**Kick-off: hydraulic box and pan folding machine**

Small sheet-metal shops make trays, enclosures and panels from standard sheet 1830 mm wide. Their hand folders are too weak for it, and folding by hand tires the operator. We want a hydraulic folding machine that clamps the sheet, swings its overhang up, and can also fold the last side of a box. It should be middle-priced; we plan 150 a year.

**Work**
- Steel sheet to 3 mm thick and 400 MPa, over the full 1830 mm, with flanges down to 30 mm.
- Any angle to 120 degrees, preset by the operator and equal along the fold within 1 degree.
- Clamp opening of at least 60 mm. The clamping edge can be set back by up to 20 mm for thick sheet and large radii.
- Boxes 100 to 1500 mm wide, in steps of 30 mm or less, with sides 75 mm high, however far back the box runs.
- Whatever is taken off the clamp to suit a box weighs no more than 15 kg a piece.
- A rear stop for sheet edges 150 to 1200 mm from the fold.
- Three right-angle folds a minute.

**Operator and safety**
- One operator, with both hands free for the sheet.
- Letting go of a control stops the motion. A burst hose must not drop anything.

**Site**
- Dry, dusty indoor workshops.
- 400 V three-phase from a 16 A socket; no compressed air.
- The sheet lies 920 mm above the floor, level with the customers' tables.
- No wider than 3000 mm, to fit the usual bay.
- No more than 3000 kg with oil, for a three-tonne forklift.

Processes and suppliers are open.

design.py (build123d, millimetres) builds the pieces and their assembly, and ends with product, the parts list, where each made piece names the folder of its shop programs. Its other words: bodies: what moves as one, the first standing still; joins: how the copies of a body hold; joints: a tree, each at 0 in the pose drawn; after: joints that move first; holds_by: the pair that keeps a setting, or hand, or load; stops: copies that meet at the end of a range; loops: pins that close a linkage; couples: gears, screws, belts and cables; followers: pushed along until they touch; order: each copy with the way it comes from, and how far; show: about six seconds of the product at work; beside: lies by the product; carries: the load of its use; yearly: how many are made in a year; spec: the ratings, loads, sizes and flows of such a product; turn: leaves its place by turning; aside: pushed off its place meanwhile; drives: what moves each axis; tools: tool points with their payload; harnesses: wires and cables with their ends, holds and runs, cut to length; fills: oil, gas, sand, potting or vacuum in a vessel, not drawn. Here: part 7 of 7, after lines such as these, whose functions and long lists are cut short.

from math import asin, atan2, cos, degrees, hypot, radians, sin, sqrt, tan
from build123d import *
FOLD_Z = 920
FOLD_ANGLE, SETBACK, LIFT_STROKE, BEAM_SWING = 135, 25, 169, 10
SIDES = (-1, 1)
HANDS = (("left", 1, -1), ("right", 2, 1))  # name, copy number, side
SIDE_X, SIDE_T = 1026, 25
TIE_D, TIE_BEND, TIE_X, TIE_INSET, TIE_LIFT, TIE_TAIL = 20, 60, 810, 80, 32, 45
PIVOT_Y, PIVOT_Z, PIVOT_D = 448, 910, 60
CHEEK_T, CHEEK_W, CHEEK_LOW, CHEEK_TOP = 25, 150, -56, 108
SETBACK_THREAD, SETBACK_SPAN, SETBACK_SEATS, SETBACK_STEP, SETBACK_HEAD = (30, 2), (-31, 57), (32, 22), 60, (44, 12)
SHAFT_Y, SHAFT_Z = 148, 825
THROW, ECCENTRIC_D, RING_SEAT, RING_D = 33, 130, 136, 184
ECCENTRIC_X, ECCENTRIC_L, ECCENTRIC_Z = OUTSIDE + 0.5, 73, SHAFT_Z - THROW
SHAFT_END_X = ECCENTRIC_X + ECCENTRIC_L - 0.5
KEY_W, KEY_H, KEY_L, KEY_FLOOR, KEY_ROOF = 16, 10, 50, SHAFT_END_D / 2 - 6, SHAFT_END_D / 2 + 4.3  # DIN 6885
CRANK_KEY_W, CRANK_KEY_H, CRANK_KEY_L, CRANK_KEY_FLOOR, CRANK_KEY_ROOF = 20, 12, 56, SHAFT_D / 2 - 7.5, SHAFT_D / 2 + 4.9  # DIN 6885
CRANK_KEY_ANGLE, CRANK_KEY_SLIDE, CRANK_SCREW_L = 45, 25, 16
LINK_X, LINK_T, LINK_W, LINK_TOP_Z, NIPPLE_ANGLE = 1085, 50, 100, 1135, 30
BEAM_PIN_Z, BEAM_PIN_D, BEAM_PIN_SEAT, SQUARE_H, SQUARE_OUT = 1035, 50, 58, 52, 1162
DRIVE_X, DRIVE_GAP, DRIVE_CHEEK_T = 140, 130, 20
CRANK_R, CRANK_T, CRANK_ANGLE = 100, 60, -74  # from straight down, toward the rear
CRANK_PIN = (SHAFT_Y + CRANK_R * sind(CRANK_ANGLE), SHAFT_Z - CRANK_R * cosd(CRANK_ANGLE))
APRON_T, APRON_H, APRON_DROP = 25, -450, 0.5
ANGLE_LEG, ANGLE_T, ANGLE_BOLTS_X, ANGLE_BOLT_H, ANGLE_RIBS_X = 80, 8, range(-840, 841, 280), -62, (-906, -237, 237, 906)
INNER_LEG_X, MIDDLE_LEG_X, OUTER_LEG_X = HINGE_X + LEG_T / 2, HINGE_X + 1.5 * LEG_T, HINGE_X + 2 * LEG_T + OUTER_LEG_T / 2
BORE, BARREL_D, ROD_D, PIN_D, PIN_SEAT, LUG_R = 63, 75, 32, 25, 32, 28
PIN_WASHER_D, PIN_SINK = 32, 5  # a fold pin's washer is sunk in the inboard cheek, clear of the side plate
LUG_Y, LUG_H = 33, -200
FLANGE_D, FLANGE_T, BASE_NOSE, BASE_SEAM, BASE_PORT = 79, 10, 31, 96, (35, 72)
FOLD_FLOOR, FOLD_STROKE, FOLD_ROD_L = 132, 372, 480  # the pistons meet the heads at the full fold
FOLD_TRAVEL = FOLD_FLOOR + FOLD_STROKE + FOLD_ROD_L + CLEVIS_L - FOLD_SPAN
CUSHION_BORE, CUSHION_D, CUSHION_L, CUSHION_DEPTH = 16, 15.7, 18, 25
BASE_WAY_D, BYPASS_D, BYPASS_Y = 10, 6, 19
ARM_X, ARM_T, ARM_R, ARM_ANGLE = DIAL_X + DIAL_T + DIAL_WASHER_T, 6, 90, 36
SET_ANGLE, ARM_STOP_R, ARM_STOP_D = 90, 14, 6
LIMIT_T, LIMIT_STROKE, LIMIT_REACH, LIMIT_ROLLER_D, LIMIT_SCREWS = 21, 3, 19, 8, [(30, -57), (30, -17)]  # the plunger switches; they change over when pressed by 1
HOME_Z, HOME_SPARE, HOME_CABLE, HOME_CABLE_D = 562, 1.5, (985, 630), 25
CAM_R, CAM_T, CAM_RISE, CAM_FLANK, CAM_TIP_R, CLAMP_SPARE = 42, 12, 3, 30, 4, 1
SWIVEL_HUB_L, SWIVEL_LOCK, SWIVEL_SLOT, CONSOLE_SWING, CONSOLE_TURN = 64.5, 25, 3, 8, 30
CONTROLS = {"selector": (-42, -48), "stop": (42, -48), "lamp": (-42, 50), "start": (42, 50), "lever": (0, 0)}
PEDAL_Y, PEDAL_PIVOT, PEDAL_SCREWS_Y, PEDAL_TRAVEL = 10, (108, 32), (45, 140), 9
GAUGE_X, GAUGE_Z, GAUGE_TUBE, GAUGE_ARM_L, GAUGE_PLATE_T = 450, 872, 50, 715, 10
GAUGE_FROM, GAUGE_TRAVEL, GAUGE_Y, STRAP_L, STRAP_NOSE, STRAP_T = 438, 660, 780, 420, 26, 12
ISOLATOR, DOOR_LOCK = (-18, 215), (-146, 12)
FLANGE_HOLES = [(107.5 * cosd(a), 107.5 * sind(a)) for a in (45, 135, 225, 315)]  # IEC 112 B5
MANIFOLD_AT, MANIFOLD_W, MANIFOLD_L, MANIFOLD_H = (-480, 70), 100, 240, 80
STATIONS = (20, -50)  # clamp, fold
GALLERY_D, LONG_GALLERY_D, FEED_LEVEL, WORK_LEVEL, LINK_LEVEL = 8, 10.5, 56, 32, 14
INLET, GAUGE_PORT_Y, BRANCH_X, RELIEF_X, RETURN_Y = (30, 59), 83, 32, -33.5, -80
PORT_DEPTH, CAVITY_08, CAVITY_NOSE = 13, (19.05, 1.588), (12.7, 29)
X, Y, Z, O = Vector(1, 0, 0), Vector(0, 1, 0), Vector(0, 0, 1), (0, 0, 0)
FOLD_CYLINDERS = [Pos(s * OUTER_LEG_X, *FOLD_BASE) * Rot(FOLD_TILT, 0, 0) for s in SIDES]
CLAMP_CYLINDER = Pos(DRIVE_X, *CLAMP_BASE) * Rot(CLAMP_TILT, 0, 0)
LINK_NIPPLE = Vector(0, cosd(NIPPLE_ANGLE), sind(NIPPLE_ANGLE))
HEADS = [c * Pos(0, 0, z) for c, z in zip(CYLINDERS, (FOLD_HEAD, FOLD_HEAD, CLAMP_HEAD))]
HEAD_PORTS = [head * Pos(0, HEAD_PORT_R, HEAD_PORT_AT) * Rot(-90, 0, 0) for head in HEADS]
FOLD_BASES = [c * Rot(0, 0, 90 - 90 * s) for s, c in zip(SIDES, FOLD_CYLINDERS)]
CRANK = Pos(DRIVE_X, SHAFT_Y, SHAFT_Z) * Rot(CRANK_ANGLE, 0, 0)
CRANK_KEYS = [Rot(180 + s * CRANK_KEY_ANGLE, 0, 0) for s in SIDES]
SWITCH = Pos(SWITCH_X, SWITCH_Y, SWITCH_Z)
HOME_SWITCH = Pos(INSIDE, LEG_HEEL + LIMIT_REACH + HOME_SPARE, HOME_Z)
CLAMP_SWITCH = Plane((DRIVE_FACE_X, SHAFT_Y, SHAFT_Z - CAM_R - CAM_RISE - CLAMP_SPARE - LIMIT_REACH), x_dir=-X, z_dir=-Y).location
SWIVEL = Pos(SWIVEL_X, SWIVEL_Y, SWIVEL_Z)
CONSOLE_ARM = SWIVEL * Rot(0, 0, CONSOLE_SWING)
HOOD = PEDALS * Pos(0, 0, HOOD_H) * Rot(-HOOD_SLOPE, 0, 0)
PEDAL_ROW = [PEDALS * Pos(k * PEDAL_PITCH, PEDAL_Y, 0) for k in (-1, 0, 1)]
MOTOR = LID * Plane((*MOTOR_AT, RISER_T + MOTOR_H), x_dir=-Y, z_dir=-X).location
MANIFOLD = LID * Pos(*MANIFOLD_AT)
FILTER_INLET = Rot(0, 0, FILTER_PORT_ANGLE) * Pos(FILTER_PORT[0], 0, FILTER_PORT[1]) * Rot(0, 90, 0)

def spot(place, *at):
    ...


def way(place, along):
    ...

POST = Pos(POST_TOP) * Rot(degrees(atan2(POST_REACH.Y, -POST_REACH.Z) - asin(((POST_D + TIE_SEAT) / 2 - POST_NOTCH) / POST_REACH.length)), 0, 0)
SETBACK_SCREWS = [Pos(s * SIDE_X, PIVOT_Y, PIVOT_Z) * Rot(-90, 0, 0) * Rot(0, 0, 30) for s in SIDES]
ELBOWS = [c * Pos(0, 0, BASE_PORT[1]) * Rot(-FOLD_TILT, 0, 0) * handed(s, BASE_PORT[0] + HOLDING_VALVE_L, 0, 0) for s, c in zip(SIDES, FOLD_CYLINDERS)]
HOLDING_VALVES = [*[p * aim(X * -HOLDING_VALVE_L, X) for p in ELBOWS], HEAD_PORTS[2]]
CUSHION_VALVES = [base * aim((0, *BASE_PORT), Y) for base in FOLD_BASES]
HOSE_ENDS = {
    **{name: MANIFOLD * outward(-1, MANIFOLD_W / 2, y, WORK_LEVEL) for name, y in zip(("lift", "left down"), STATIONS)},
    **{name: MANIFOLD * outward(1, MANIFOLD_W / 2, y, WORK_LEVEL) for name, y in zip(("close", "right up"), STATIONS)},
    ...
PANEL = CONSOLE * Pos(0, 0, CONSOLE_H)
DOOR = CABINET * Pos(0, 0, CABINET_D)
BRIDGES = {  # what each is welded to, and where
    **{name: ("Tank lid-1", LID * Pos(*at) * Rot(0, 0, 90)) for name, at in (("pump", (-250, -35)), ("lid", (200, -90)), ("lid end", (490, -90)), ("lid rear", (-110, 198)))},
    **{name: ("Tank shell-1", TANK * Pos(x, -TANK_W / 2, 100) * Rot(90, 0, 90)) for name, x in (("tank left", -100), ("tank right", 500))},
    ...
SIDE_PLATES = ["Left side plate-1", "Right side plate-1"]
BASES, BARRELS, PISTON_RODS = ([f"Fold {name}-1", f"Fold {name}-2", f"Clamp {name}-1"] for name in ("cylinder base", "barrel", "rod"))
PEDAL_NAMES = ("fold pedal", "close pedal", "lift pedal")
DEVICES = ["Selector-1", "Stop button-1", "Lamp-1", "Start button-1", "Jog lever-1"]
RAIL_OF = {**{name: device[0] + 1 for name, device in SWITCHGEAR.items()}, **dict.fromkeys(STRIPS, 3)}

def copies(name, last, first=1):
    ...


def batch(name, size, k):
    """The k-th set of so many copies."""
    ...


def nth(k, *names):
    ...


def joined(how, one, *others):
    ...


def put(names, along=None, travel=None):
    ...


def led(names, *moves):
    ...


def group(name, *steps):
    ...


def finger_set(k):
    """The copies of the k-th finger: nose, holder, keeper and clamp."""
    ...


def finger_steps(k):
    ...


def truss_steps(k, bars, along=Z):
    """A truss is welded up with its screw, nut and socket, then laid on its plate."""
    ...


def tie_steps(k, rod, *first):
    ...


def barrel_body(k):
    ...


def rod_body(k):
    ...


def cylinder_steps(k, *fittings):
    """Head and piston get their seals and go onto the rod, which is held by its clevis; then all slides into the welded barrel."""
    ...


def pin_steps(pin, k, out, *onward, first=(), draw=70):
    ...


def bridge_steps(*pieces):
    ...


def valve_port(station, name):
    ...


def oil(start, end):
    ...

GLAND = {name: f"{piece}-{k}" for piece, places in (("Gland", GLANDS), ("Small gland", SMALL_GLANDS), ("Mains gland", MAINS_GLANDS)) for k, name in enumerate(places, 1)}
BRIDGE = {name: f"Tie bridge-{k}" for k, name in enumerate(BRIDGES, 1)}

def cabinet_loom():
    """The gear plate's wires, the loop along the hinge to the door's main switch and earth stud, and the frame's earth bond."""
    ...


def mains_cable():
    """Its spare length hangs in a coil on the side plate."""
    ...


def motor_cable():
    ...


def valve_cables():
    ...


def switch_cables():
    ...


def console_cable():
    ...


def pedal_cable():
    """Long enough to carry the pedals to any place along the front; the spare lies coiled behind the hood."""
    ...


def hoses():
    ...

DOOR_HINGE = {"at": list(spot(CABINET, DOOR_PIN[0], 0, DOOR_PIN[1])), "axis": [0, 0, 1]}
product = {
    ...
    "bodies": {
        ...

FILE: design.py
        "beam": [*nth(1, "Beam front plate", "Beam floor plate", "Beam lip", "Beam heel", "Beam rib", "Beam post", "Beam tie rod", "Rating plate"), *copies("Drive rivet", 4), *nth(3, "Crown socket", "Crown screw", "Crown washer", "Crown nut"),
                 *[c for k in (1, 2) for c in nth(k, "Beam end plate", "Beam sleeve", "Beam pin bush", "Upper truss bar")], *copies("Beam brace", 4), *batch("Tie lug", 2, 2), *batch("Tie nut", 2, 2),
                 *copies("Pivot cheek", 4), *copies("Cheek dowel", 4), *copies("Cheek screw", 24), *[c for k in range(1, 18) for c in finger_set(k)], *copies("Finger pin", 17), *copies("Grip screw", 17),
                 *copies("Keeper screw", 34), *copies("Finger clamp washer", 34), *copies("Finger clamp screw", 34)],
        "cross shaft": [*nth(1, "Cross shaft", "Crank", "Crank bush", "Shaft cam", "Shaft cam screw"), *copies("Shaft key", 4),
                        *[c for k in (1, 2) for c in nth(k, "Crank key", "Crank screw", "Eccentric", "Shaft cap", "Shaft cap screw")]],
        "clamp barrel": [*barrel_body(3), "Holding valve-3", *copies("Banjo", 4, 3), *copies("Anchor bush", 4, 3)],
        "clamp rod": rod_body(3),
        **{f"{name} link": [*nth(k, "Clamp link", "Link bush", "Link stud", "Lift screw", "Pressure screw", "Link nut", "Beam pin", "Beam pin cap", "Beam pin screw"), *nth(k + 2, "Link nut", "Grease nipple")] for name, k, _ in HANDS},
        **{f"{name} screw": nth(k, "Setback screw", "Setback collar", "Collar pin", "Handwheel", "Handwheel pin") for name, k, _ in HANDS},
        **{f"{name} barrel": [*barrel_body(k), *nth(k, "Banjo", "Holding valve", "Cushion valve", "Hose elbow", "Cylinder pin", "Pin washer", "Pin screw")] for name, k, _ in HANDS},
        **{f"{name} rod": rod_body(k) for name, k, _ in HANDS},
        "back gauge": ["Stop bar-1", *[c for k in (1, 2) for c in nth(k, "Gauge slider", "Gauge stud", "Gauge strap", "Gauge ramp", "Wing nut", "Stop bar screw")]],
        "console": [*nth(1, "Swivel hub", "Console arm", "Arm cap", "Console post", "Console box", "Console panel", "Console handle", "Stop collar"), *DEVICES, *copies("Ring nut", 5),
                    *copies("Console corner", 4), *copies("Console screw", 4), *copies("Handle screw", 2), *nth(1, "Cable sleeve", "Arm grommet", "Blind grommet", "Console grommet"), *nth(3, "Earth stud", "Earth washer", "Earth nut")],
        "door": [*nth(1, "Cabinet door", "Door seal", "Door lock", "Isolator", "Isolator contacts"), *copies("Door knuckle", 2), *copies("Ring nut", 7, 6), *copies("Tie mount", 3, 2), *nth(2, "Earth stud", "Earth washer", "Earth nut")],
        "lock cam": nth(1, "Door lock spindle", "Door lock cam", "Cam screw"),
        "isolator knob": ["Isolator knob-1"],
        **{name: [f"Treadle-{k}"] for k, name in enumerate(PEDAL_NAMES, 1)},
        "pump rotor": nth(1, "Motor shaft", "Motor hub", "Coupling screw", "Spider", "Pump hub", "Pump shaft nut", "Pump shaft"),
    },
    # The earth studs are stud welded; the other welds are MAG, made before bushes, seals and paint go on.
    # Set screws, the home striker and the screws in the ends of pins and shafts go in with thread lock; threads that pass the tank's lid or wall, with sealant.
    "joins": [
        *[j for k, plate in enumerate(SIDE_PLATES, 1) for j in joined("weld", plate, *nth(k, "Foot", "Hinge ring", "Shaft boss"), *nth(1, "Bed plate", "Bed web", "Front channel", "Rear channel")) + joined("press", plate, *nth(k, "Hinge bush", "Shaft bush"))],
        *joined("weld", "Right side plate-1", *copies("Cabinet rail", 2)),
        *joined("weld", "Bed plate-1", "Bed web-1", "Bed stub-1", *copies("Bed brace", 4), *copies("Drive cheek", 2)),
        *joined("weld", "Bed web-1", "Crown socket-1", *copies("Bed brace", 4), *copies("Drive cheek", 2), *copies("Lower truss bar", 2), *copies("Tie lug", 2)),
        *[j for plate in ("Bed plate-1", "Bed web-1") for j in joined("weld", plate, *copies("Shaft boss", 2), *copies("Shaft bearer", 2))],
        *[[f"Cheek bush-{k + 2}", f"Shaft bearer-{k}", "press"] for k in (1, 2)],
        *joined("weld", "Apron plate-1", "Crown socket-2", *batch("Lower truss bar", 2, 2)),
        *[j for k, bars in enumerate((copies("Lower truss bar", 2), batch("Lower truss bar", 2, 2), copies("Upper truss bar", 2)), 1) for j in [[*bars, "weld"], [f"Crown screw-{k}", bars[0], "weld"]]],
        *joined("weld", "Beam floor plate-1", *nth(1, "Beam lip", "Beam heel", "Beam front plate", "Beam rib", "Beam post"), *copies("Beam brace", 4), *copies("Beam end plate", 2)),
        *joined("weld", "Beam front plate-1", "Crown socket-3", *copies("Beam brace", 4), *copies("Beam end plate", 2), *copies("Upper truss bar", 2), *batch("Tie lug", 2, 2)),
        ["Beam post-1", "Crown socket-3", "weld"],
        *joined("press", "Beam end plate-2", *copies("Drive rivet", 4)),
        *[j for k in (1, 2) for j in joined("press", f"Saddle-{k}", *batch("Saddle dowel", 2, k)) + joined("press", f"Beam end plate-{k}", *batch("Cheek dowel", 2, k))],
        *[[f"Finger pin-{k}", finger_set(k)[1], "press"] for k in range(1, 18)],
        *[[f"{a}-{k}", f"{b}-{k}", how] for k in (1, 2) for a, b, how in (
            ("Anchor pad", "Foot", "weld"), ("Cylinder anchor", "Anchor pad", "weld"), ("Beam sleeve", "Beam end plate", "weld"), ("Inner hinge leg", "Middle hinge leg", "weld"), ("Outer hinge leg", "Middle hinge leg", "weld"),
            ("Gauge arm", "Gauge plate", "weld"), ("Gauge ramp", "Gauge strap", "weld"), ("Swivel lug", "Swivel plate", "weld"),
            ("Cheek bush", "Drive cheek", "press"), ("Beam pin bush", "Beam sleeve", "press"), ("Link bush", "Clamp link", "press"), ("Link stud", "Clamp link", "press"), ("Lug bush", "Outer hinge leg", "press"),
            ("Anchor bush", "Cylinder anchor", "press"), ("Collar pin", "Setback screw", "press"), ("Handwheel pin", "Setback screw", "press"))],
        *[j for k, tube in enumerate(BARRELS, 1) for j in joined("weld", tube, BASES[k - 1], f"Weld port-{k}")],
        *joined("weld", "Front channel-1", *copies("Tank bearer", 2)),
        *joined("weld", "Rear channel-1", "Panel post-1", *copies("Tank bearer", 2)),
        ["Crank bush-1", "Crank-1", "press"],
        *joined("press", BASES[2], *copies("Anchor bush", 4, 3)),
        *joined("weld", "Angle bar-1", *copies("Angle rib", 4)),
        ["Home striker-1", "Inner hinge leg-2", "glue"],  # thread lock
        ["Dial index-1", "Index arm-1", "weld"],
        *joined("press", "Dial arm-1", "Trip pin-1", "Arm stop pin-1"),
        *joined("weld", "Switch bracket-1", "Switch bracket foot-1", "Switch upright-1", "Gland tab-1"),
        ["Cable sleeve-1", "Swivel hub-1", "press"],
        *joined("weld", "Console arm-1", "Swivel hub-1", "Arm cap-1", "Console post-1"),
        *joined("weld", "Console box-1", "Console post-1", *copies("Console corner", 4)),
        *joined("weld", "Pedal base-1", "Pedal hood-1", *copies("Pedal divider", 2)),
        *joined("weld", "Cabinet-1", "Cabinet rim-1", "Door catch-1", *copies("Door pintle", 2)),
        *joined("weld", "Cabinet door-1", *copies("Door knuckle", 2)),
        ["Door seal-1", "Cabinet door-1", "glue"],
        *[[name, f"DIN rail-{k}", "snap"] for name, k in RAIL_OF.items()],
        *[[*nth(k, f"{name} lid", name), "snap"] for name, k in (("Duct", 1), ("Duct", 2), ("Duct", 3), ("Trunk duct", 1))],
        *[[f"Earth stud-{k}", on, "weld"] for k, on in enumerate(nth(1, "Cabinet", "Cabinet door", "Console box", "Rear channel"), 1)],
        *[[f"Tie mount-{k}", on, "glue"] for k, on in enumerate(nth(1, "Cabinet", "Cabinet door", "Cabinet door", "Pedal hood", "Pedal hood"), 1)],
        *[[BRIDGE[name], on, "weld"] for name, (on, _) in BRIDGES.items()],
        *joined("weld", "Tank shell-1", "Tank baffle-1", "Tank rim-1", *copies("Tank end", 2), *copies("Tank boss", 2), *copies("Hatch ring", 2)),
        *joined("weld", "Tank rim-1", *copies("Tank end", 2)),
        *joined("weld", "Tank lid-1", *copies("Motor riser", 2)),
    ],
    # The grip (link screws), the apron's height (jack screws), the crowning (truss nuts) and the home striker are set and locked, and have no joint
    "joints": [
        {"name": "fold", "type": "hinge", "on": "frame", "moves": "apron", "at": [0, 0, FOLD_Z], "axis": [-1, 0, 0], "range": [0, FOLD_ANGLE], "after": {"angle setting": SET_ANGLE - FOLD_ANGLE},
         "holds_by": nth(2, "Piston seal", "Fold barrel")},  # they shut in the oil that stands on the holding valve
        {"name": "angle setting", "type": "hinge", "on": "apron", "moves": "dial arm", "at": [ARM_X, 0, FOLD_Z], "axis": [-1, 0, 0], "range": [SET_ANGLE - FOLD_ANGLE, SET_ANGLE], "holds_by": ["Dial knob-1", "Dial arm-1"]},
        {"name": "angle switch", "type": "hinge", "on": "frame", "moves": "switch lever", "at": list(spot(SWITCH, -20, 0, 0)), "axis": [1, 0, 0], "range": [0, 30]},
        *[{"name": name, "type": "slide", "on": "frame", "moves": body, "at": list(spot(place, -LIMIT_T / 2, 0, 0)), "axis": list(way(place, Y)), "range": [spare - LIMIT_STROKE, spare + 2]}
          for name, body, place, spare in (("home switch", "plunger", HOME_SWITCH, HOME_SPARE), ("clamp switch", "clamp plunger", CLAMP_SWITCH, CLAMP_SPARE))],
        {"name": "clamp", "type": "hinge", "on": "frame", "moves": "cross shaft", "at": [0, SHAFT_Y, SHAFT_Z], "axis": [1, 0, 0]},
        {"name": "setback", "type": "slide", "on": "frame", "moves": "pivots", "at": [0, PIVOT_Y, PIVOT_Z], "axis": [0, 1, 0], "range": [0, SETBACK]},
        {"name": "right handwheel", "type": "hinge", "on": "frame", "moves": "right screw", "at": [SIDE_X, PIVOT_Y, PIVOT_Z], "axis": [0, -1, 0], "range": [0, 360 * SETBACK / SETBACK_THREAD[1]], "after": {"clamp stroke": 55}},
        {"name": "left handwheel", "type": "hinge", "on": "frame", "moves": "left screw", "at": [-SIDE_X, PIVOT_Y, PIVOT_Z], "axis": [0, -1, 0]},
        {"name": "beam lift", "type": "hinge", "on": "pivots", "moves": "beam", "at": [0, PIVOT_Y, PIVOT_Z], "axis": [-1, 0, 0], "range": [0, BEAM_SWING]},
        {"name": "clamp cylinder swing", "type": "hinge", "on": "frame", "moves": "clamp barrel", "at": list(CLAMP_CYLINDER.position), "axis": [1, 0, 0]},
        {"name": "clamp stroke", "type": "slide", "on": "clamp barrel", "moves": "clamp rod", "at": list(CLAMP_CYLINDER.position), "axis": list(way(CLAMP_CYLINDER, -Z)), "range": [0, LIFT_STROKE]},
        *[j for name, k, s in HANDS for j in (
            {"name": f"{name} strap", "type": "hinge", "on": "cross shaft", "moves": f"{name} link", "at": [s * LINK_X, SHAFT_Y, ECCENTRIC_Z], "axis": [1, 0, 0]},
            {"name": f"{name} cylinder swing", "type": "hinge", "on": "frame", "moves": f"{name} barrel", "at": list(FOLD_CYLINDERS[k - 1].position), "axis": [1, 0, 0]},
            {"name": f"{name} fold stroke", "type": "slide", "on": f"{name} barrel", "moves": f"{name} rod", "at": list(FOLD_CYLINDERS[k - 1].position), "axis": list(way(FOLD_CYLINDERS[k - 1], Z)), "range": [0, FOLD_TRAVEL]})],
        {"name": "back gauge", "type": "slide", "on": "frame", "moves": "back gauge", "at": [0, GAUGE_Y, GAUGE_Z], "axis": [0, 1, 0], "range": [GAUGE_FROM - GAUGE_Y, GAUGE_FROM + GAUGE_TRAVEL - GAUGE_Y], "holds_by": ["Gauge strap-1", "Gauge arm-1"]},
        {"name": "console swing", "type": "hinge", "on": "frame", "moves": "console", "at": list(SWIVEL.position), "axis": [0, 0, 1], "range": [-CONSOLE_TURN, CONSOLE_TURN], "holds_by": ["Swivel lock screw-1", "Swivel hub-1"]},
        {"name": "cabinet door", "type": "hinge", "on": "frame", "moves": "door", **DOOR_HINGE, "range": [0, 153], "holds_by": "hand"},
        {"name": "door lock", "type": "hinge", "on": "door", "moves": "lock cam", "at": list(spot(DOOR, *DOOR_LOCK)), "axis": [0, 1, 0], "range": [0, 90], "holds_by": ["Door lock-1", "Door lock spindle-1"]},
        {"name": "main switch", "type": "hinge", "on": "door", "moves": "isolator knob", "at": list(spot(DOOR, *ISOLATOR)), "axis": [0, -1, 0], "range": [0, 90], "holds_by": ["Isolator-1", "Isolator knob-1"]},
        *[{"name": name, "type": "hinge", "on": "frame", "moves": name, "at": list(spot(PEDAL_ROW[k - 1], 0, *PEDAL_PIVOT)), "axis": [1, 0, 0], "range": [0, PEDAL_TRAVEL], "holds_by": nth(k, "Foot switch", "Treadle")} for k, name in enumerate(PEDAL_NAMES, 1)],
        {"name": "pump", "type": "hinge", "on": "frame", "moves": "pump rotor", "at": list(MOTOR.position), "axis": [-1, 0, 0]},
    ],
    "loops": [
        {"between": ["clamp rod", "cross shaft"], "at": [DRIVE_X, *CRANK_PIN], "axis": [1, 0, 0]},
        *[{"between": [f"{name} link", "beam"], "at": [s * SIDE_X, SHAFT_Y, BEAM_PIN_Z], "axis": [1, 0, 0]} for name, _, s in HANDS],
        *[{"between": [f"{name} rod", "apron"], "at": [s * OUTER_LEG_X, LUG_Y, FOLD_Z + LUG_H], "axis": [1, 0, 0]} for name, _, s in HANDS],
    ],
    "couples": [  # nothing links the handwheels: the operator turns both alike, or one more to correct a fold
        {"follows": "setback", "drive": "right handwheel", "ratio": SETBACK_THREAD[1] / 360, "between": nth(2, "Pivot nut", "Setback screw")},
        {"follows": "left handwheel", "drive": "setback", "ratio": 360 / SETBACK_THREAD[1], "between": nth(1, "Setback screw", "Pivot nut")},
    ],
    "followers": [
        {"joint": "angle switch", "between": ["Angle switch lever-1", "Trip pin-1"], "toward": -1},
        {"joint": "home switch", "between": ["Home switch plunger-1", "Home striker-1"], "toward": -1},
        {"joint": "clamp switch", "between": ["Clamp switch plunger-1", "Shaft cam-1"], "toward": -1},
    ],
    "stops": [
        *[{"joint": "setback", "at": at, "between": ["Pivot nut-1", "Saddle-1"]} for at in (0, SETBACK)],
        *[{"joint": "console swing", "at": s * CONSOLE_TURN, "between": ["Swivel hub-1", "Swivel lock screw-1"]} for s in SIDES],
        *[{"joint": f"{name} fold stroke", "at": at, "between": nth(k, "Piston", end)} for name, k, _ in HANDS for at, end in ((0, "Fold cylinder base"), (FOLD_TRAVEL, "Cylinder head"))],
        {"joint": "clamp stroke", "at": LIFT_STROKE, "between": ["Piston-3", "Clamp cylinder base-1"]},
        *[{"joint": "angle setting", "at": SET_ANGLE - angle, "between": ["Arm stop pin-1", "Dial centre-1"]} for angle in (0, FOLD_ANGLE)],
        *[{"joint": "back gauge", "at": GAUGE_FROM + at - GAUGE_Y, "between": ["Gauge slider-1", on]} for at, on in ((0, "Gauge plate-1"), (GAUGE_TRAVEL, "Gauge arm-1"))],
    ],
    # A 63 bore pushes 37.4 kN and pulls 27.7 kN at 120 bar. The folding pair works on arms of 47 (apron down) to 203, the clamp cylinder on 65 (closed), 100 and 25 (open).
    # Folding is limited to 90 bar: 28 kN a cylinder, 2640 N m at the start. A plate that would bend the hinges (6200 N m) stalls the apron there; a jam past 15 degrees is not guarded against.
    # The clamp closes at 85 bar against its holding valve, with 19.6 kN or 1280 N m, and opens with 1810 N m. It wedges the links to about 60 kN each, and stands at dead centre.
    # The full sheet asks 2240 N m, or 90 kN on a flange of 25: the noses then press with 120 kN, each link pulls with 88 kN and each setback screw with 45 kN.
    # Each cylinder's brake is the holding valve in its port.
    "drives": [
        *[{"joint": f"{name} fold stroke", "by": nth(k, "Fold barrel", "Piston"), "rated": 28050, "peak": 28050, "speed": 50, "brake": True} for name, k, _ in HANDS],
        {"joint": "clamp stroke", "by": ["Clamp barrel-1", "Piston-3"], "rated": 27700, "peak": 37400, "speed": 100, "brake": True},
        {"joint": "pump", "by": ["Motor-1", "Motor shaft-1"], "rated": 26.5, "peak": 58, "speed": 8640, "brake": False},
    ],
    "tools": [{"on": "Angle bar-1", "at": [0, -APRON_T - ANGLE_LEG / 2, FOLD_Z - APRON_DROP], "payload_kg": 50}, {"on": "Finger 127-2", "at": [0, 1, FOLD_Z], "payload_kg": 0}],
    "fills": [{"in": "Tank shell-1", "of": "mineral oil", "litres": 120}],
    "carries": [{"on": ["Bed edge bar-1"], "newtons": 1000}],
    "beside": ["Pedal base-1", "Mains plug-1"],
    # Supplies
    #   400 V three-phase, 9 A: plug, mains cable, power terminals, main switch (L to 1L), motor breaker (2L), contactor (U V W), motor cable, pump motor.
    #   Earth: power terminals to motor, power supply, console and the cabinet's stud, and from there to door and frame.
    #   24 V, 5 A: main switch, control breaker (3L), power supply. 0V is earthed through the rail at its first control terminal.
    #     Console cable: the start button (S34) makes the safety relay feed RUN, and with it contactor, pedals and valves; the stop button (S11 to S22) drops it.
    #       The lamp shows the supply. Every motion is hold-to-run: no relay or solenoid is live without a pedal or the lever, so a reset moves nothing, and letting go stops the apron where it is.
    #     Pedal cable: FOLD (pedal, or lever up) reaches relay 1 through the clamp switch's make contact (CLAMPED), the angle switch's break contact (BELOW), and relays 2 (READY) and 5 (UP) at rest.
    #       At the set angle the angle switch's make contact works relay 5 (SPENT), which holds until the pedal is let go: one press gives one fold.
    #       LOWER (lever down; with the selector on cycle also SPENT, so the held pedal) reaches relay 2 through the home switch's break contact (DOWN). Relay 1 at rest (IDLE) feeds its solenoid.
    #       CLOSE and LIFT work relays 3 and 4, each barring the other. LIFT passes the home switch's make contact (RISE), so the beam can't rise into a raised apron.
    #     Valve cables: relays 1 to 4 to the four solenoids (Y_), 1.25 A each.
    #   Oil, 120 bar, 19 L/min: pump, manifold, valves, two hoses to each cylinder, return filter.
    #     A holding valve in the loaded port of each cylinder carries apron and beam, whatever happens to a hose. Sandwich reliefs limit closing the clamp to 85 bar, folding to 90 and lowering the apron to 60.
    "harnesses": [cabinet_loom(), mains_cable(), motor_cable(), valve_cables(), *switch_cables(), console_cable(), pedal_cable(), *hoses()],
    "order": [
        # Frame
        put(copies("Foot", 2)),
        put(copies("Anchor pad", 2), Z, 20),
        put(copies("Cylinder anchor", 2), Z, 20),
        put(SIDE_PLATES, Z, 150),
        put("Front channel-1", -Y, 300),
        put("Rear channel-1", Y, 150),
        put(copies("Tank bearer", 2), Z, 900),
        put("Bed web-1", Z, 550),
        *truss_steps(1, copies("Lower truss bar", 2)),
        *[put(f"Hinge ring-{k}", X * s, 100) for _, k, s in HANDS],
        put([*copies("Shaft boss", 2), *copies("Shaft bearer", 2)], Z, 200),
        put(copies("Drive cheek", 2), Y, 650),
        put("Bed plate-1", Z, 120),
        put(copies("Bed brace", 4), Y, 650),
        put("Bed stub-1", Y, 450),
        *tie_steps(1, "Bed tie rod-1"),
        put(copies("Cabinet rail", 2), Y, 300),
        put("Panel post-1", Y, 50),
        *bridge_steps("Foot-1", "Foot-2", "Cabinet rail-1", "Drive cheek-2", "Right side plate-1"),
        put("Earth stud-4", Z, 20),
        *[put(f"{name}-{k}", X * s, 70) for _, k, s in HANDS for name in ("Hinge bush", "Shaft bush", "Cheek bush", "Anchor bush")],
        *[put(f"Cheek bush-{k + 2}", X * s, 70) for _, k, s in HANDS],
        *[put(batch("Grommet", 2, k), X * -s, 50) for _, k, s in HANDS],
        put("Grommet-5", -X, 50),
        put("Web grommet-1", Y, 50),
        led(copies("Shaft nipple", 6), Y * 30, Z * 15, Y * 650),
        put(copies("Foot washer", 4), Z, 20),
        put(copies("Foot screw", 4), Z, 30),
        put("Bed edge bar-1", Z, 100),
        put(copies("Edge bar screw", 10), -Z, 50),
        # Clamp drive
        group("crank", put("Crank-1"), put("Crank bush-1", X, 70)),
        put("@crank", -Y, 500),
        led("Shaft cam-1", Z * -100, X * 25, Z * -80, Y * 600),
        put("Cross shaft-1", X, 2300),
        put("Shaft cam screw-1", Y, 30),
        put(["Clamp switch-1", "Clamp switch plunger-1"], -Z, 50),
        led(copies("Clamp switch screw", 2), X * 32, Y * 30, -Z * 60, Y * 550),
        *[{**led(f"Crank key-{k}", X * CRANK_KEY_SLIDE, way(CRANK * key, Z * CRANK_KEY_H), -Y * 400), "aside": dict.fromkeys(["Crank-1", "Crank bush-1"], [(CRANK_T - DRIVE_GAP) / 2 + 1, 0, 0])}
          for k, key in enumerate(CRANK_KEYS, 1)],
        *[led(f"Crank screw-{k}", way(CRANK * key, Z * 26), X * 40, -Y * 400) for k, key in enumerate(CRANK_KEYS, 1)],
        *cylinder_steps(3, *[put(f"Anchor bush-{k + 2}", X * s, 40) for _, k, s in HANDS], *[put(name, way(CLAMP_CYLINDER, Y), 20) for name in ("Holding valve-3", "Banjo-3", "Banjo-4")]),
        put("@cylinder 3", way(CLAMP_CYLINDER, -Z), 750),
        *pin_steps("Crank pin-1", 5, X),
        *pin_steps("Anchor pin-1", 6, X),
        *[put(batch("Shaft key", 2, k), X * s, 60) for _, k, s in HANDS],
        # Saddles and beam. A saddle's rear bolt is captive under the setback screw, with room to lift clear of its thread, and takes an open spanner.
        *[step for name, k, s in HANDS for step in (
            group(f"{name} saddle", put(f"Saddle-{k}"), put(batch("Saddle dowel", 2, k), -Z, 30), put(f"Saddle bolt-{k}", Z, 80),
                  put(f"Pivot nut-{k}", X * s, 120), put(f"Front thrust washer-{k}", -Y, 60), put(f"Setback screw-{k}", -Y, 320)),
            put(f"@{name} saddle", Z, 130))],
        put(copies("Saddle screw", 2), Z, 130),
        *[put(copies(name, 2), Y, 120) for name in ("Rear thrust washer", "Setback collar")],
        put(copies("Collar pin", 2), way(SETBACK_SCREWS[0], -X), 50),
        put(copies("Handwheel", 2), Y, 60),
        put(copies("Handwheel pin", 2), way(SETBACK_SCREWS[0], -X), 60),
        group("beam", put("Beam floor plate-1"), put("Beam lip-1", -Y, 30), put("Beam heel-1", -Z, 30), put("Beam front plate-1", Z, 50), put("Beam rib-1", Y + Z * 0.3, 400), put(copies("Beam brace", 3, 2), Y + Z * 0.1, 300),
              *truss_steps(3, copies("Upper truss bar", 2), Y), put(["Beam brace-1", "Beam brace-4"], Y + Z * 0.1, 300), put("Beam post-1", Y + Z * 0.1, 250), *tie_steps(2, "Beam tie rod-1", way(POST, Y * TIE_D)),
              *[put(f"{name}-{k}", X * s, 120) for name in ("Beam end plate", "Beam sleeve", "Beam pin bush") for _, k, s in HANDS], put("Rating plate-1", X, 20), put(copies("Drive rivet", 4), X, 20),
              *[put(batch("Cheek dowel", 2, k), X * s, 100) for _, k, s in HANDS]),
        put("@beam", Z, 150),
        *[put(f"Pivot cheek-{k}", X * s, 100) for _, k, s in HANDS],
        *[led(f"Pivot cheek-{k + 2}", X * -s * (CHEEK_T + 1), Y * 40, X * -s * 100, Y * 400) for _, k, s in HANDS],
        *[put(batch("Cheek screw", 6, k), X * s, 50) for _, k, s in HANDS],
        *[led(batch("Cheek screw", 6, k + 2), X * -s * 120, Y * 400) for _, k, s in HANDS],
        *[step for name, k, s in HANDS for step in (
            put(f"Eccentric-{k}", X * s, 120), put(f"Shaft cap-{k}", X * s, 50), put(f"Shaft cap screw-{k}", X * s, 60),
            group(f"{name} link", put(f"Clamp link-{k}"), put(f"Link bush-{k}", X * s, 60), put(f"Link stud-{k}", X * s, 60), put(f"Grease nipple-{k + 2}", LINK_NIPPLE, 20), put(f"Link nut-{k}", X * s, 60), put(f"Lift screw-{k}", Z, 260)),
            put(f"@{name} link", X * s, 120), put(f"Beam pin-{k}", X * s, 220), put(f"Beam pin cap-{k}", -Y, 150), put(f"Beam pin screw-{k}", X * -s, 32),
            put(f"Link nut-{k + 2}", Z, 30), put(f"Pressure screw-{k}", Z, 130), put(f"Grease nipple-{k}", X * s, 20), put(f"Pivot nipple-{k}", X * -s, 20))],
        *[step for k in range(1, 18) for step in finger_steps(k)],
        put("Front cover-1", -Y, 400),
        put(copies("Cover screw", 9), -Y, 30),
        put(["Home switch-1", "Home switch plunger-1"], -Y, 100),
        put(copies("Home switch screw", 2), -X, 40),
        # Apron
        group("angle bar", put("Angle bar-1"), put(copies("Angle rib", 4), -Y - Z, 80)),
        group("apron", put("Apron plate-1"), *truss_steps(2, batch("Lower truss bar", 2, 2)), put("Apron stiffener-1", Y, 60), put(copies("Stiffener screw", 6), -Y, 50), put(copies("Stiffener end screw", 4), Y, 50),
              put(copies("Stiffener set screw", 3), -Y, 40), put("Insert bar-1", -Y, 20), put(copies("Insert screw", 6), -Y, 40),
              *[step for name, k, s in HANDS for step in (
                  group(f"{name} hinge", put(f"Middle hinge leg-{k}"), put(f"Inner hinge leg-{k}", X * -s, 20), put(f"Outer hinge leg-{k}", X * s, 20), put(f"Lug bush-{k}", X * s, 50)), put(f"@{name} hinge", -Y, 120))],
              put(copies("Hinge washer", 10), -Y, 20), put(copies("Hinge bolt", 10), -Y, 70), put(copies("Hinge adjuster", 6), -Y, 50), put(copies("Jack nut", 2), -Z, 30), put(copies("Jack screw", 2), -Z, 70), put("Home striker-1", Y, 40)),
        *[step for _, k, s in HANDS for step in (
            *cylinder_steps(k, put(f"Cushion valve-{k}", way(CUSHION_VALVES[k - 1], Z), 40), put(f"Holding valve-{k}", X * s, 20), put(f"Hose elbow-{k}", X * s, 20)),
            led(f"@cylinder {k}", way(FOLD_CYLINDERS[0], Z * 64), X * s * 250), *pin_steps(f"Cylinder pin-{k}", k, X * s, Z * 70, Y * 500))],
        put(copies("Banjo", 2), way(FOLD_CYLINDERS[0], Y), 20),
        put("@apron", -Y, 400),
        *[put(f"Hinge pin-{k}", X * s, 220) for _, k, s in HANDS],
        put(copies("Hinge pin screw", 2), -Y, 60),
        put("@angle bar", -Y, 100),
        put(copies("Angle washer", 7), -Y, 100),
        put(copies("Angle bolt", 7), -Y, 120),
        *[step for _, k, s in HANDS for step in pin_steps(f"Cylinder pin-{k + 2}", k + 2, X * s, -Z * 260, -Y * 400, first=[X * -s * PIN_SINK, -Y * 4], draw=70 + PIN_SINK)],
        # Dial and angle switch
        group("index", put("Index arm-1"), put("Dial index-1", X, 20)),
        *[put(name, X, 100) for name in ("Dial stay-1", "Dial hub-1", "@index", "Dial centre-1", "Dial-1")],
        put(nth(1, "Dial screw", "Dial cap screw", "Dial stay screw", "Dial washer"), X, 80),
        group("dial arm", put("Dial arm-1"), put(["Trip pin-1", "Arm stop pin-1"], X, 20)),
        put("@dial arm", X, 60),
        put("Dial knob-1", X, 60),
        group("switch bracket", put("Switch bracket-1"), put("Switch bracket foot-1", -X, 20), put("Switch upright-1", X, 20), put("Gland tab-1", Y, 40), put(GLAND["tab"], -Z, 20),
              put(["Angle switch-1", "Angle switch lever-1"], Z, 50), put(copies("Switch screw", 2), X, 30)),
        put("@switch bracket", X, 200),
        put(copies("Bracket screw", 2), X, 30),
        # Power unit
        group("pump", put("Bell housing-1"), put(["Pump-1", "Pump shaft-1"], -X, 60), put(copies("Pump screw", 4), -X, 130), put("Pump hub-1", X, 130), put("Pump shaft nut-1", X, 130)),
        group("pump set", put(["Motor-1", "Motor shaft-1"]), put("Motor hub-1", -X, 50), put("Coupling screw-1", -Z, 30), put("Spider-1", -X, 30), put("@pump", -X, 130),
              *[led(f"Flange screw-{k}", X * 26, way(MOTOR, p)) for k, p in enumerate(FLANGE_HOLES, 1)], put("Hose end-9", Z, 20), put(GLAND["box"], -Y, 20)),

        group("tank lid", put("Tank lid-1"), put(copies("Motor riser", 2), Z, 20), *bridge_steps("Tank lid-1"), put("Suction grommet-1", Z, 20), put("@pump set", Z, 50), *[led(batch("Motor foot screw", 2, k), Z * 31, Y * -s * 300) for _, k, s in HANDS],
              put("Suction pipe-1", -Z, 130), put("Strainer-1", -Z, 30),
              put("Return filter-1", Z, 220), put(copies("Filter screw", 2), Z, 90), put("Hose end-10", way(FILTER_INLET, Z), 20), put(["Breather-1", *copies("Eye bolt", 3)], Z, 30), put(copies("Eye bolt nut", 3), -Z, 20),
              put("Manifold-1", Z, 30), put(copies("Manifold screw", 4), Z, 100),
              put([*copies("Hose end", 2), "Gallery plug-4", "Relief valve-1"], -X, 40), put(copies("Hose end", 4, 3), X, 20), put([*copies("Hose end", 7, 5), "Gallery plug-3"], -Y, 20),
              put(copies("Gallery plug", 2), Y, 20), put(["Hose end-8", "Pressure gauge-1"], Z, 20), put(batch("Valve O-ring", 8, 1), Z, 100), put(["Closing relief valve-1", "Fold relief valve-1"], Z, 100),
              put(batch("Valve O-ring", 8, 2), Z, 60), put(copies("Solenoid valve", 2), Z, 60), put(copies("Valve screw", 8), Z, 140), put(copies("Valve plug", 4), Z, 20)),
        group("power unit", put("Tank shell-1"), put("Tank baffle-1", Z, 370), put("Tank end-1", -X, 20), put("Tank end-2", X, 20), put([*copies("Tank boss", 2), *copies("Hatch ring", 2)], Y, 20), put("Tank rim-1", Z, 20), *bridge_steps("Tank shell-1"),
              put(["Level glass-1", "Drain plug-1"], Y, 20), put("Tank gasket-1", Z, 20), put("@tank lid", Z, 360), put(copies("Lid screw", 12), Z, 25),
              put(copies("Hatch gasket", 2), Y, 20), put(copies("Hatch cover", 2), Y, 20), put(copies("Hatch screw", 16), Y, 25)),
        put("@power unit", Y, 600),
        put(copies("Tank screw", 4), Z, 30),
        # Cabinet
        group("gear plate", put("Gear plate-1"), put(copies("DIN rail", 3), Y, 20), put([*copies("Duct", 3), "Trunk duct-1"], Y, 20),
              put([*copies("Rail screw", 6), *copies("Duct screw", 8)], Y, 80), put(RAIL_OF, Y, 20)),
        group("cabinet", put("Cabinet-1"), put(copies("Door pintle", 2), -X, 20), put("Door catch-1", Y, 30), put("Earth stud-1", X, 20), put("Cabinet rim-1", Y, 20), put("Tie mount-1", X, 20),
              put([*copies("Gland", 4), *copies("Small gland", 7), "Mains gland-1"], -Z, 20), put([*copies("Gland nut", 4), *copies("Small gland nut", 7), "Mains gland nut-1"], Z, 20)),
        put("@cabinet", Y, 300),
        led(copies("Pillar", 4), Y * 100, -Z * 9, Y * 150),
        led("@gear plate", Y * 5, -Z * 9, Y * 250),
        led(copies("Gear plate screw", 4), Y * 130, -Z * 9, Y * 120),
        put("Mains plug-1", Y, 100),
        # Console
        group("console", put("Console arm-1"), put("Swivel hub-1", way(CONSOLE_ARM, -X), 30), put("Arm cap-1", way(CONSOLE_ARM, X), 20), put("Console post-1", Z, 20), put("Console box-1", Z, 50),
              put(copies("Console corner", 4), way(PANEL, Z), 30), put("Console handle-1", way(PANEL, X), 20), led(copies("Handle screw", 2), way(PANEL, -X * 30), way(PANEL, Z * 100)), put("Cable sleeve-1", way(CONSOLE_ARM, -X), 30),
              put(["Earth stud-3", "Console grommet-1"], way(PANEL, Z), 120), put("Arm grommet-1", -Z, 70)),
        *[step for k in (1, 2) for step in (group(f"swivel bracket {k}", put(f"Swivel plate-{k}"), put(f"Swivel lug-{k}", X, 20)), put(f"@swivel bracket {k}", X, 200))],
        put(copies("Swivel plate screw", 4), X, 40),
        put("@console", X, 200),
        put(["Swivel pivot nut-1", "Swivel lock nut-1"], Z, 20),
        put(["Swivel pivot screw-1", "Swivel lock screw-1"], Z, 120),
        # Pedal unit
        *[group(name, put(nth(k, "Foot switch", "Foot switch cover", "Treadle")), put(batch("Pedal cover screw", 2, k), Z, 50)) for k, name in enumerate(PEDAL_NAMES, 1)],
        group("pedal unit", put("Pedal base-1"), put(copies("Pedal divider", 2), Z, 20), put("Pedal hood-1", Z, 70), put(copies("Pedal base screw", 2), Z, 20), put(GLAND["hood"], way(HOOD, Y), 20), put(["Gland nut-5", *copies("Tie mount", 5, 4)], way(HOOD, -Y), 20),
              put("Carrying rod nut-1", way(HOOD, Z), 20), put("Carrying rod-1", way(HOOD, Z), 40), put("Carrying rod nut-2", way(HOOD, -Z), 20), put("Ball knob-1", way(HOOD, Z), 30),
              *[put(f"@{name}", -Y, 200) for name in PEDAL_NAMES], put(copies("Foot switch screw", 6), -Z, 25)),
        put("@pedal unit", X, 100),
        # Lids and door, once the wiring lies
        put(copies("Terminal nut", 4), Z, 40),
        put("Terminal box lid-1", Z, 20),
        put(copies("Terminal box washer", 4), Z, 20),
        put(copies("Terminal box screw", 4), Z, 20),
        *[put(name, way(PANEL, Z), 120) for name in nth(3, "Earth washer", "Earth nut")],
        group("console panel", put("Console panel-1"), put("Stop collar-1", way(PANEL, Z), 10), put(DEVICES, way(PANEL, Z), 60), put(copies("Ring nut", 5), way(PANEL, -Z), 60)),
        put("@console panel", way(PANEL, Z), 70),
        put(copies("Console screw", 4), way(PANEL, Z), 20),
        put("Blind grommet-1", -Z, 20),
        *[put(name, X, 30) for name in nth(1, "Earth washer", "Earth nut")],
        *[put(name, Z, 20) for name in nth(4, "Earth washer", "Earth nut")],
        put("Trunk duct lid-1", Y, 150),
        put(copies("Duct lid", 3), Y, 150),
        group("door", put("Cabinet door-1"), put(copies("Door knuckle", 2), -X, 20), put("Earth stud-2", -Y, 30), put(["Door seal-1", "Earth washer-2", *copies("Tie mount", 3, 2)], -Y, 30),
              put(["Isolator-1", "Isolator knob-1"], Y, 30), put(["Door lock-1", "Door lock spindle-1"], Y, 40), put([*copies("Ring nut", 7, 6), "Earth nut-2"], -Y, 30),
              put(["Isolator contacts-1", "Door lock cam-1"], -Y, 30), put("Cam screw-1", -Y, 20)),
        {**led("@door", Z * 35, Y * 700), "turn": {**DOOR_HINGE, "angle": 90}},
        put(copies("Hinge clip", 2), -X, 20),
        # Back gauge and rear panel
        *[step for name, k, _ in HANDS for step in (group(f"{name} gauge arm", put(f"Gauge arm-{k}"), put(f"Gauge plate-{k}", -Y, 20)), put(f"@{name} gauge arm", Y, 350))],
        put(copies("Gauge plate screw", 4), Y, 40),
        led(copies("Gauge slider", 2), -Z * 10, Y * 420),
        put(copies("Gauge stud", 2), Z, 30),
        *[group(f"{name} strap", put(f"Gauge strap-{k}"), put(f"Gauge ramp-{k}", -Y, 20)) for name, k, _ in HANDS],
        group("stop bar", put("Stop bar-1"), *[put(f"@{name} strap", -Z, 20) for name, _, _ in HANDS], put(copies("Stop bar screw", 2), -Z, 30)),
        put("@stop bar", Z, 50),
        put(copies("Wing nut", 2), Z, 40),
        put("Rear panel-1", Y, 100),
        put(copies("Panel screw", 4), Y, 30),
        led("Panel screw-5", Z * 20, Y * 50),
    ],
    "show": [
        {"move": {"lift pedal": PEDAL_TRAVEL, "clamp stroke": LIFT_STROKE, "pump": 720}, "seconds": 1.2},
        {"move": {"lift pedal": 0, "back gauge": -250, "right handwheel": 720, "pump": 1320}, "seconds": 1},
        {"move": {"close pedal": PEDAL_TRAVEL, "clamp stroke": 4, "pump": 1920}, "seconds": 1},
        {"move": {"close pedal": 0, "fold pedal": PEDAL_TRAVEL, "angle setting": SET_ANGLE - FOLD_ANGLE, "pump": 2220}, "seconds": 0.5},
        {"move": {"fold": FOLD_ANGLE, "pump": 3420}, "seconds": 2},
        {"move": {"fold": 0, "pump": 4320}, "seconds": 1.5},
        {"move": {"fold pedal": 0, "pump": 4500}, "seconds": 0.3},
    ],
    "spec": {
        "grams": 2300000,
        "volts": 400,
        "watts": 4000,
        "size": [None, None, 1515],
        "mates": [
            ["Motor-1", "IEC 112 B5 motor"],
            ["Bell housing-1", "group 2 mount"],
            ["Motor hub-1", "jaw hub 24"],
            ["Bell housing-1", "IEC 112 B5 bell"],
            ["Console panel-1", "22 hole", list(spot(PANEL, *CONTROLS["start"])), list(way(PANEL, Z))],
            ["Cross shaft-1", "keyed shaft 55", [SHAFT_END_X - KEY_L / 2, SHAFT_Y, SHAFT_Z], [1, 0, 0]],
            ["Eccentric-2", "keyed hub 55"],
            *[["Manifold-1", "NG6 subplate", list(spot(MANIFOLD, 0, y, MANIFOLD_H)), [0, 0, 1]] for y in STATIONS],
            ["Manifold-1", "cavity 08", list(spot(MANIFOLD, -MANIFOLD_W / 2, INLET[1], FEED_LEVEL)), [-1, 0, 0]],
            ["Manifold-1", "G3/8 port", list(HOSE_ENDS["pressure"].position), [0, 0, 1]],
            ["Fold cylinder base-2", "G3/8 port", list(HOLDING_VALVES[1].position), [1, 0, 0]],
            ["Fold cylinder base-2", "cavity 08", list(CUSHION_VALVES[1].position), list(way(CUSHION_VALVES[1], Z))],
        ],
        "flows": [
            oil(HOSE_ENDS["pressure"].position, valve_port(0, "P")),
            oil(valve_port(0, "T"), valve_port(1, "P")),
            oil(valve_port(1, "T"), HOSE_ENDS["return"].position),
            *[oil(valve_port(k, name), HOSE_ENDS[hose].position) for k, name, hose in ((0, "A", "close"), (0, "B", "lift"), (1, "A", "left up"), (1, "B", "right down"))],
            oil(ELBOWS[1].position, spot(FOLD_CYLINDERS[1], 0, 0, FOLD_FLOOR - CUSHION_L - 4)),
            oil(ELBOWS[1].position, spot(CUSHION_VALVES[1], 0, 0, -CAVITY_NOSE[1] - 1)),  # to the cushion valve's nose, and on from its side to the piston
            oil(*[spot(FOLD_BASES[1], 0, BYPASS_Y, z) for z in (BASE_PORT[1] + CAVITY_08[0] / 2, FOLD_FLOOR - 1)]),
            oil(HEAD_PORTS[1].position, spot(HEADS[1], 0, (BORE + ROD_D) / 4, -20)),
        ],
        "work": [{"drive": "right fold stroke", "by": "fluid", "out": "fold", "travel": FOLD_ANGLE, "newtons": 2240000, "rated": 56100}],
        "loads": [
            {"joint": "fold", "newton_metres": 2240},
            {"on": "Bed edge bar-1", "newtons": 120000, "way": [0, 0, -1]},
            {"on": "Eccentric-2", "newtons": 88000, "way": [0, 0, 1], "at": [LINK_X, SHAFT_Y, ECCENTRIC_Z - ECCENTRIC_D / 2]},
            {"on": "Setback screw-2", "newtons": 45000, "way": [0, 1, 0], "at": [SIDE_X, PIVOT_Y, PIVOT_Z]},
            *[{"in": name, "bar": 120} for name in ("Manifold-1", "Fold barrel-2")],
        ],
    },
}
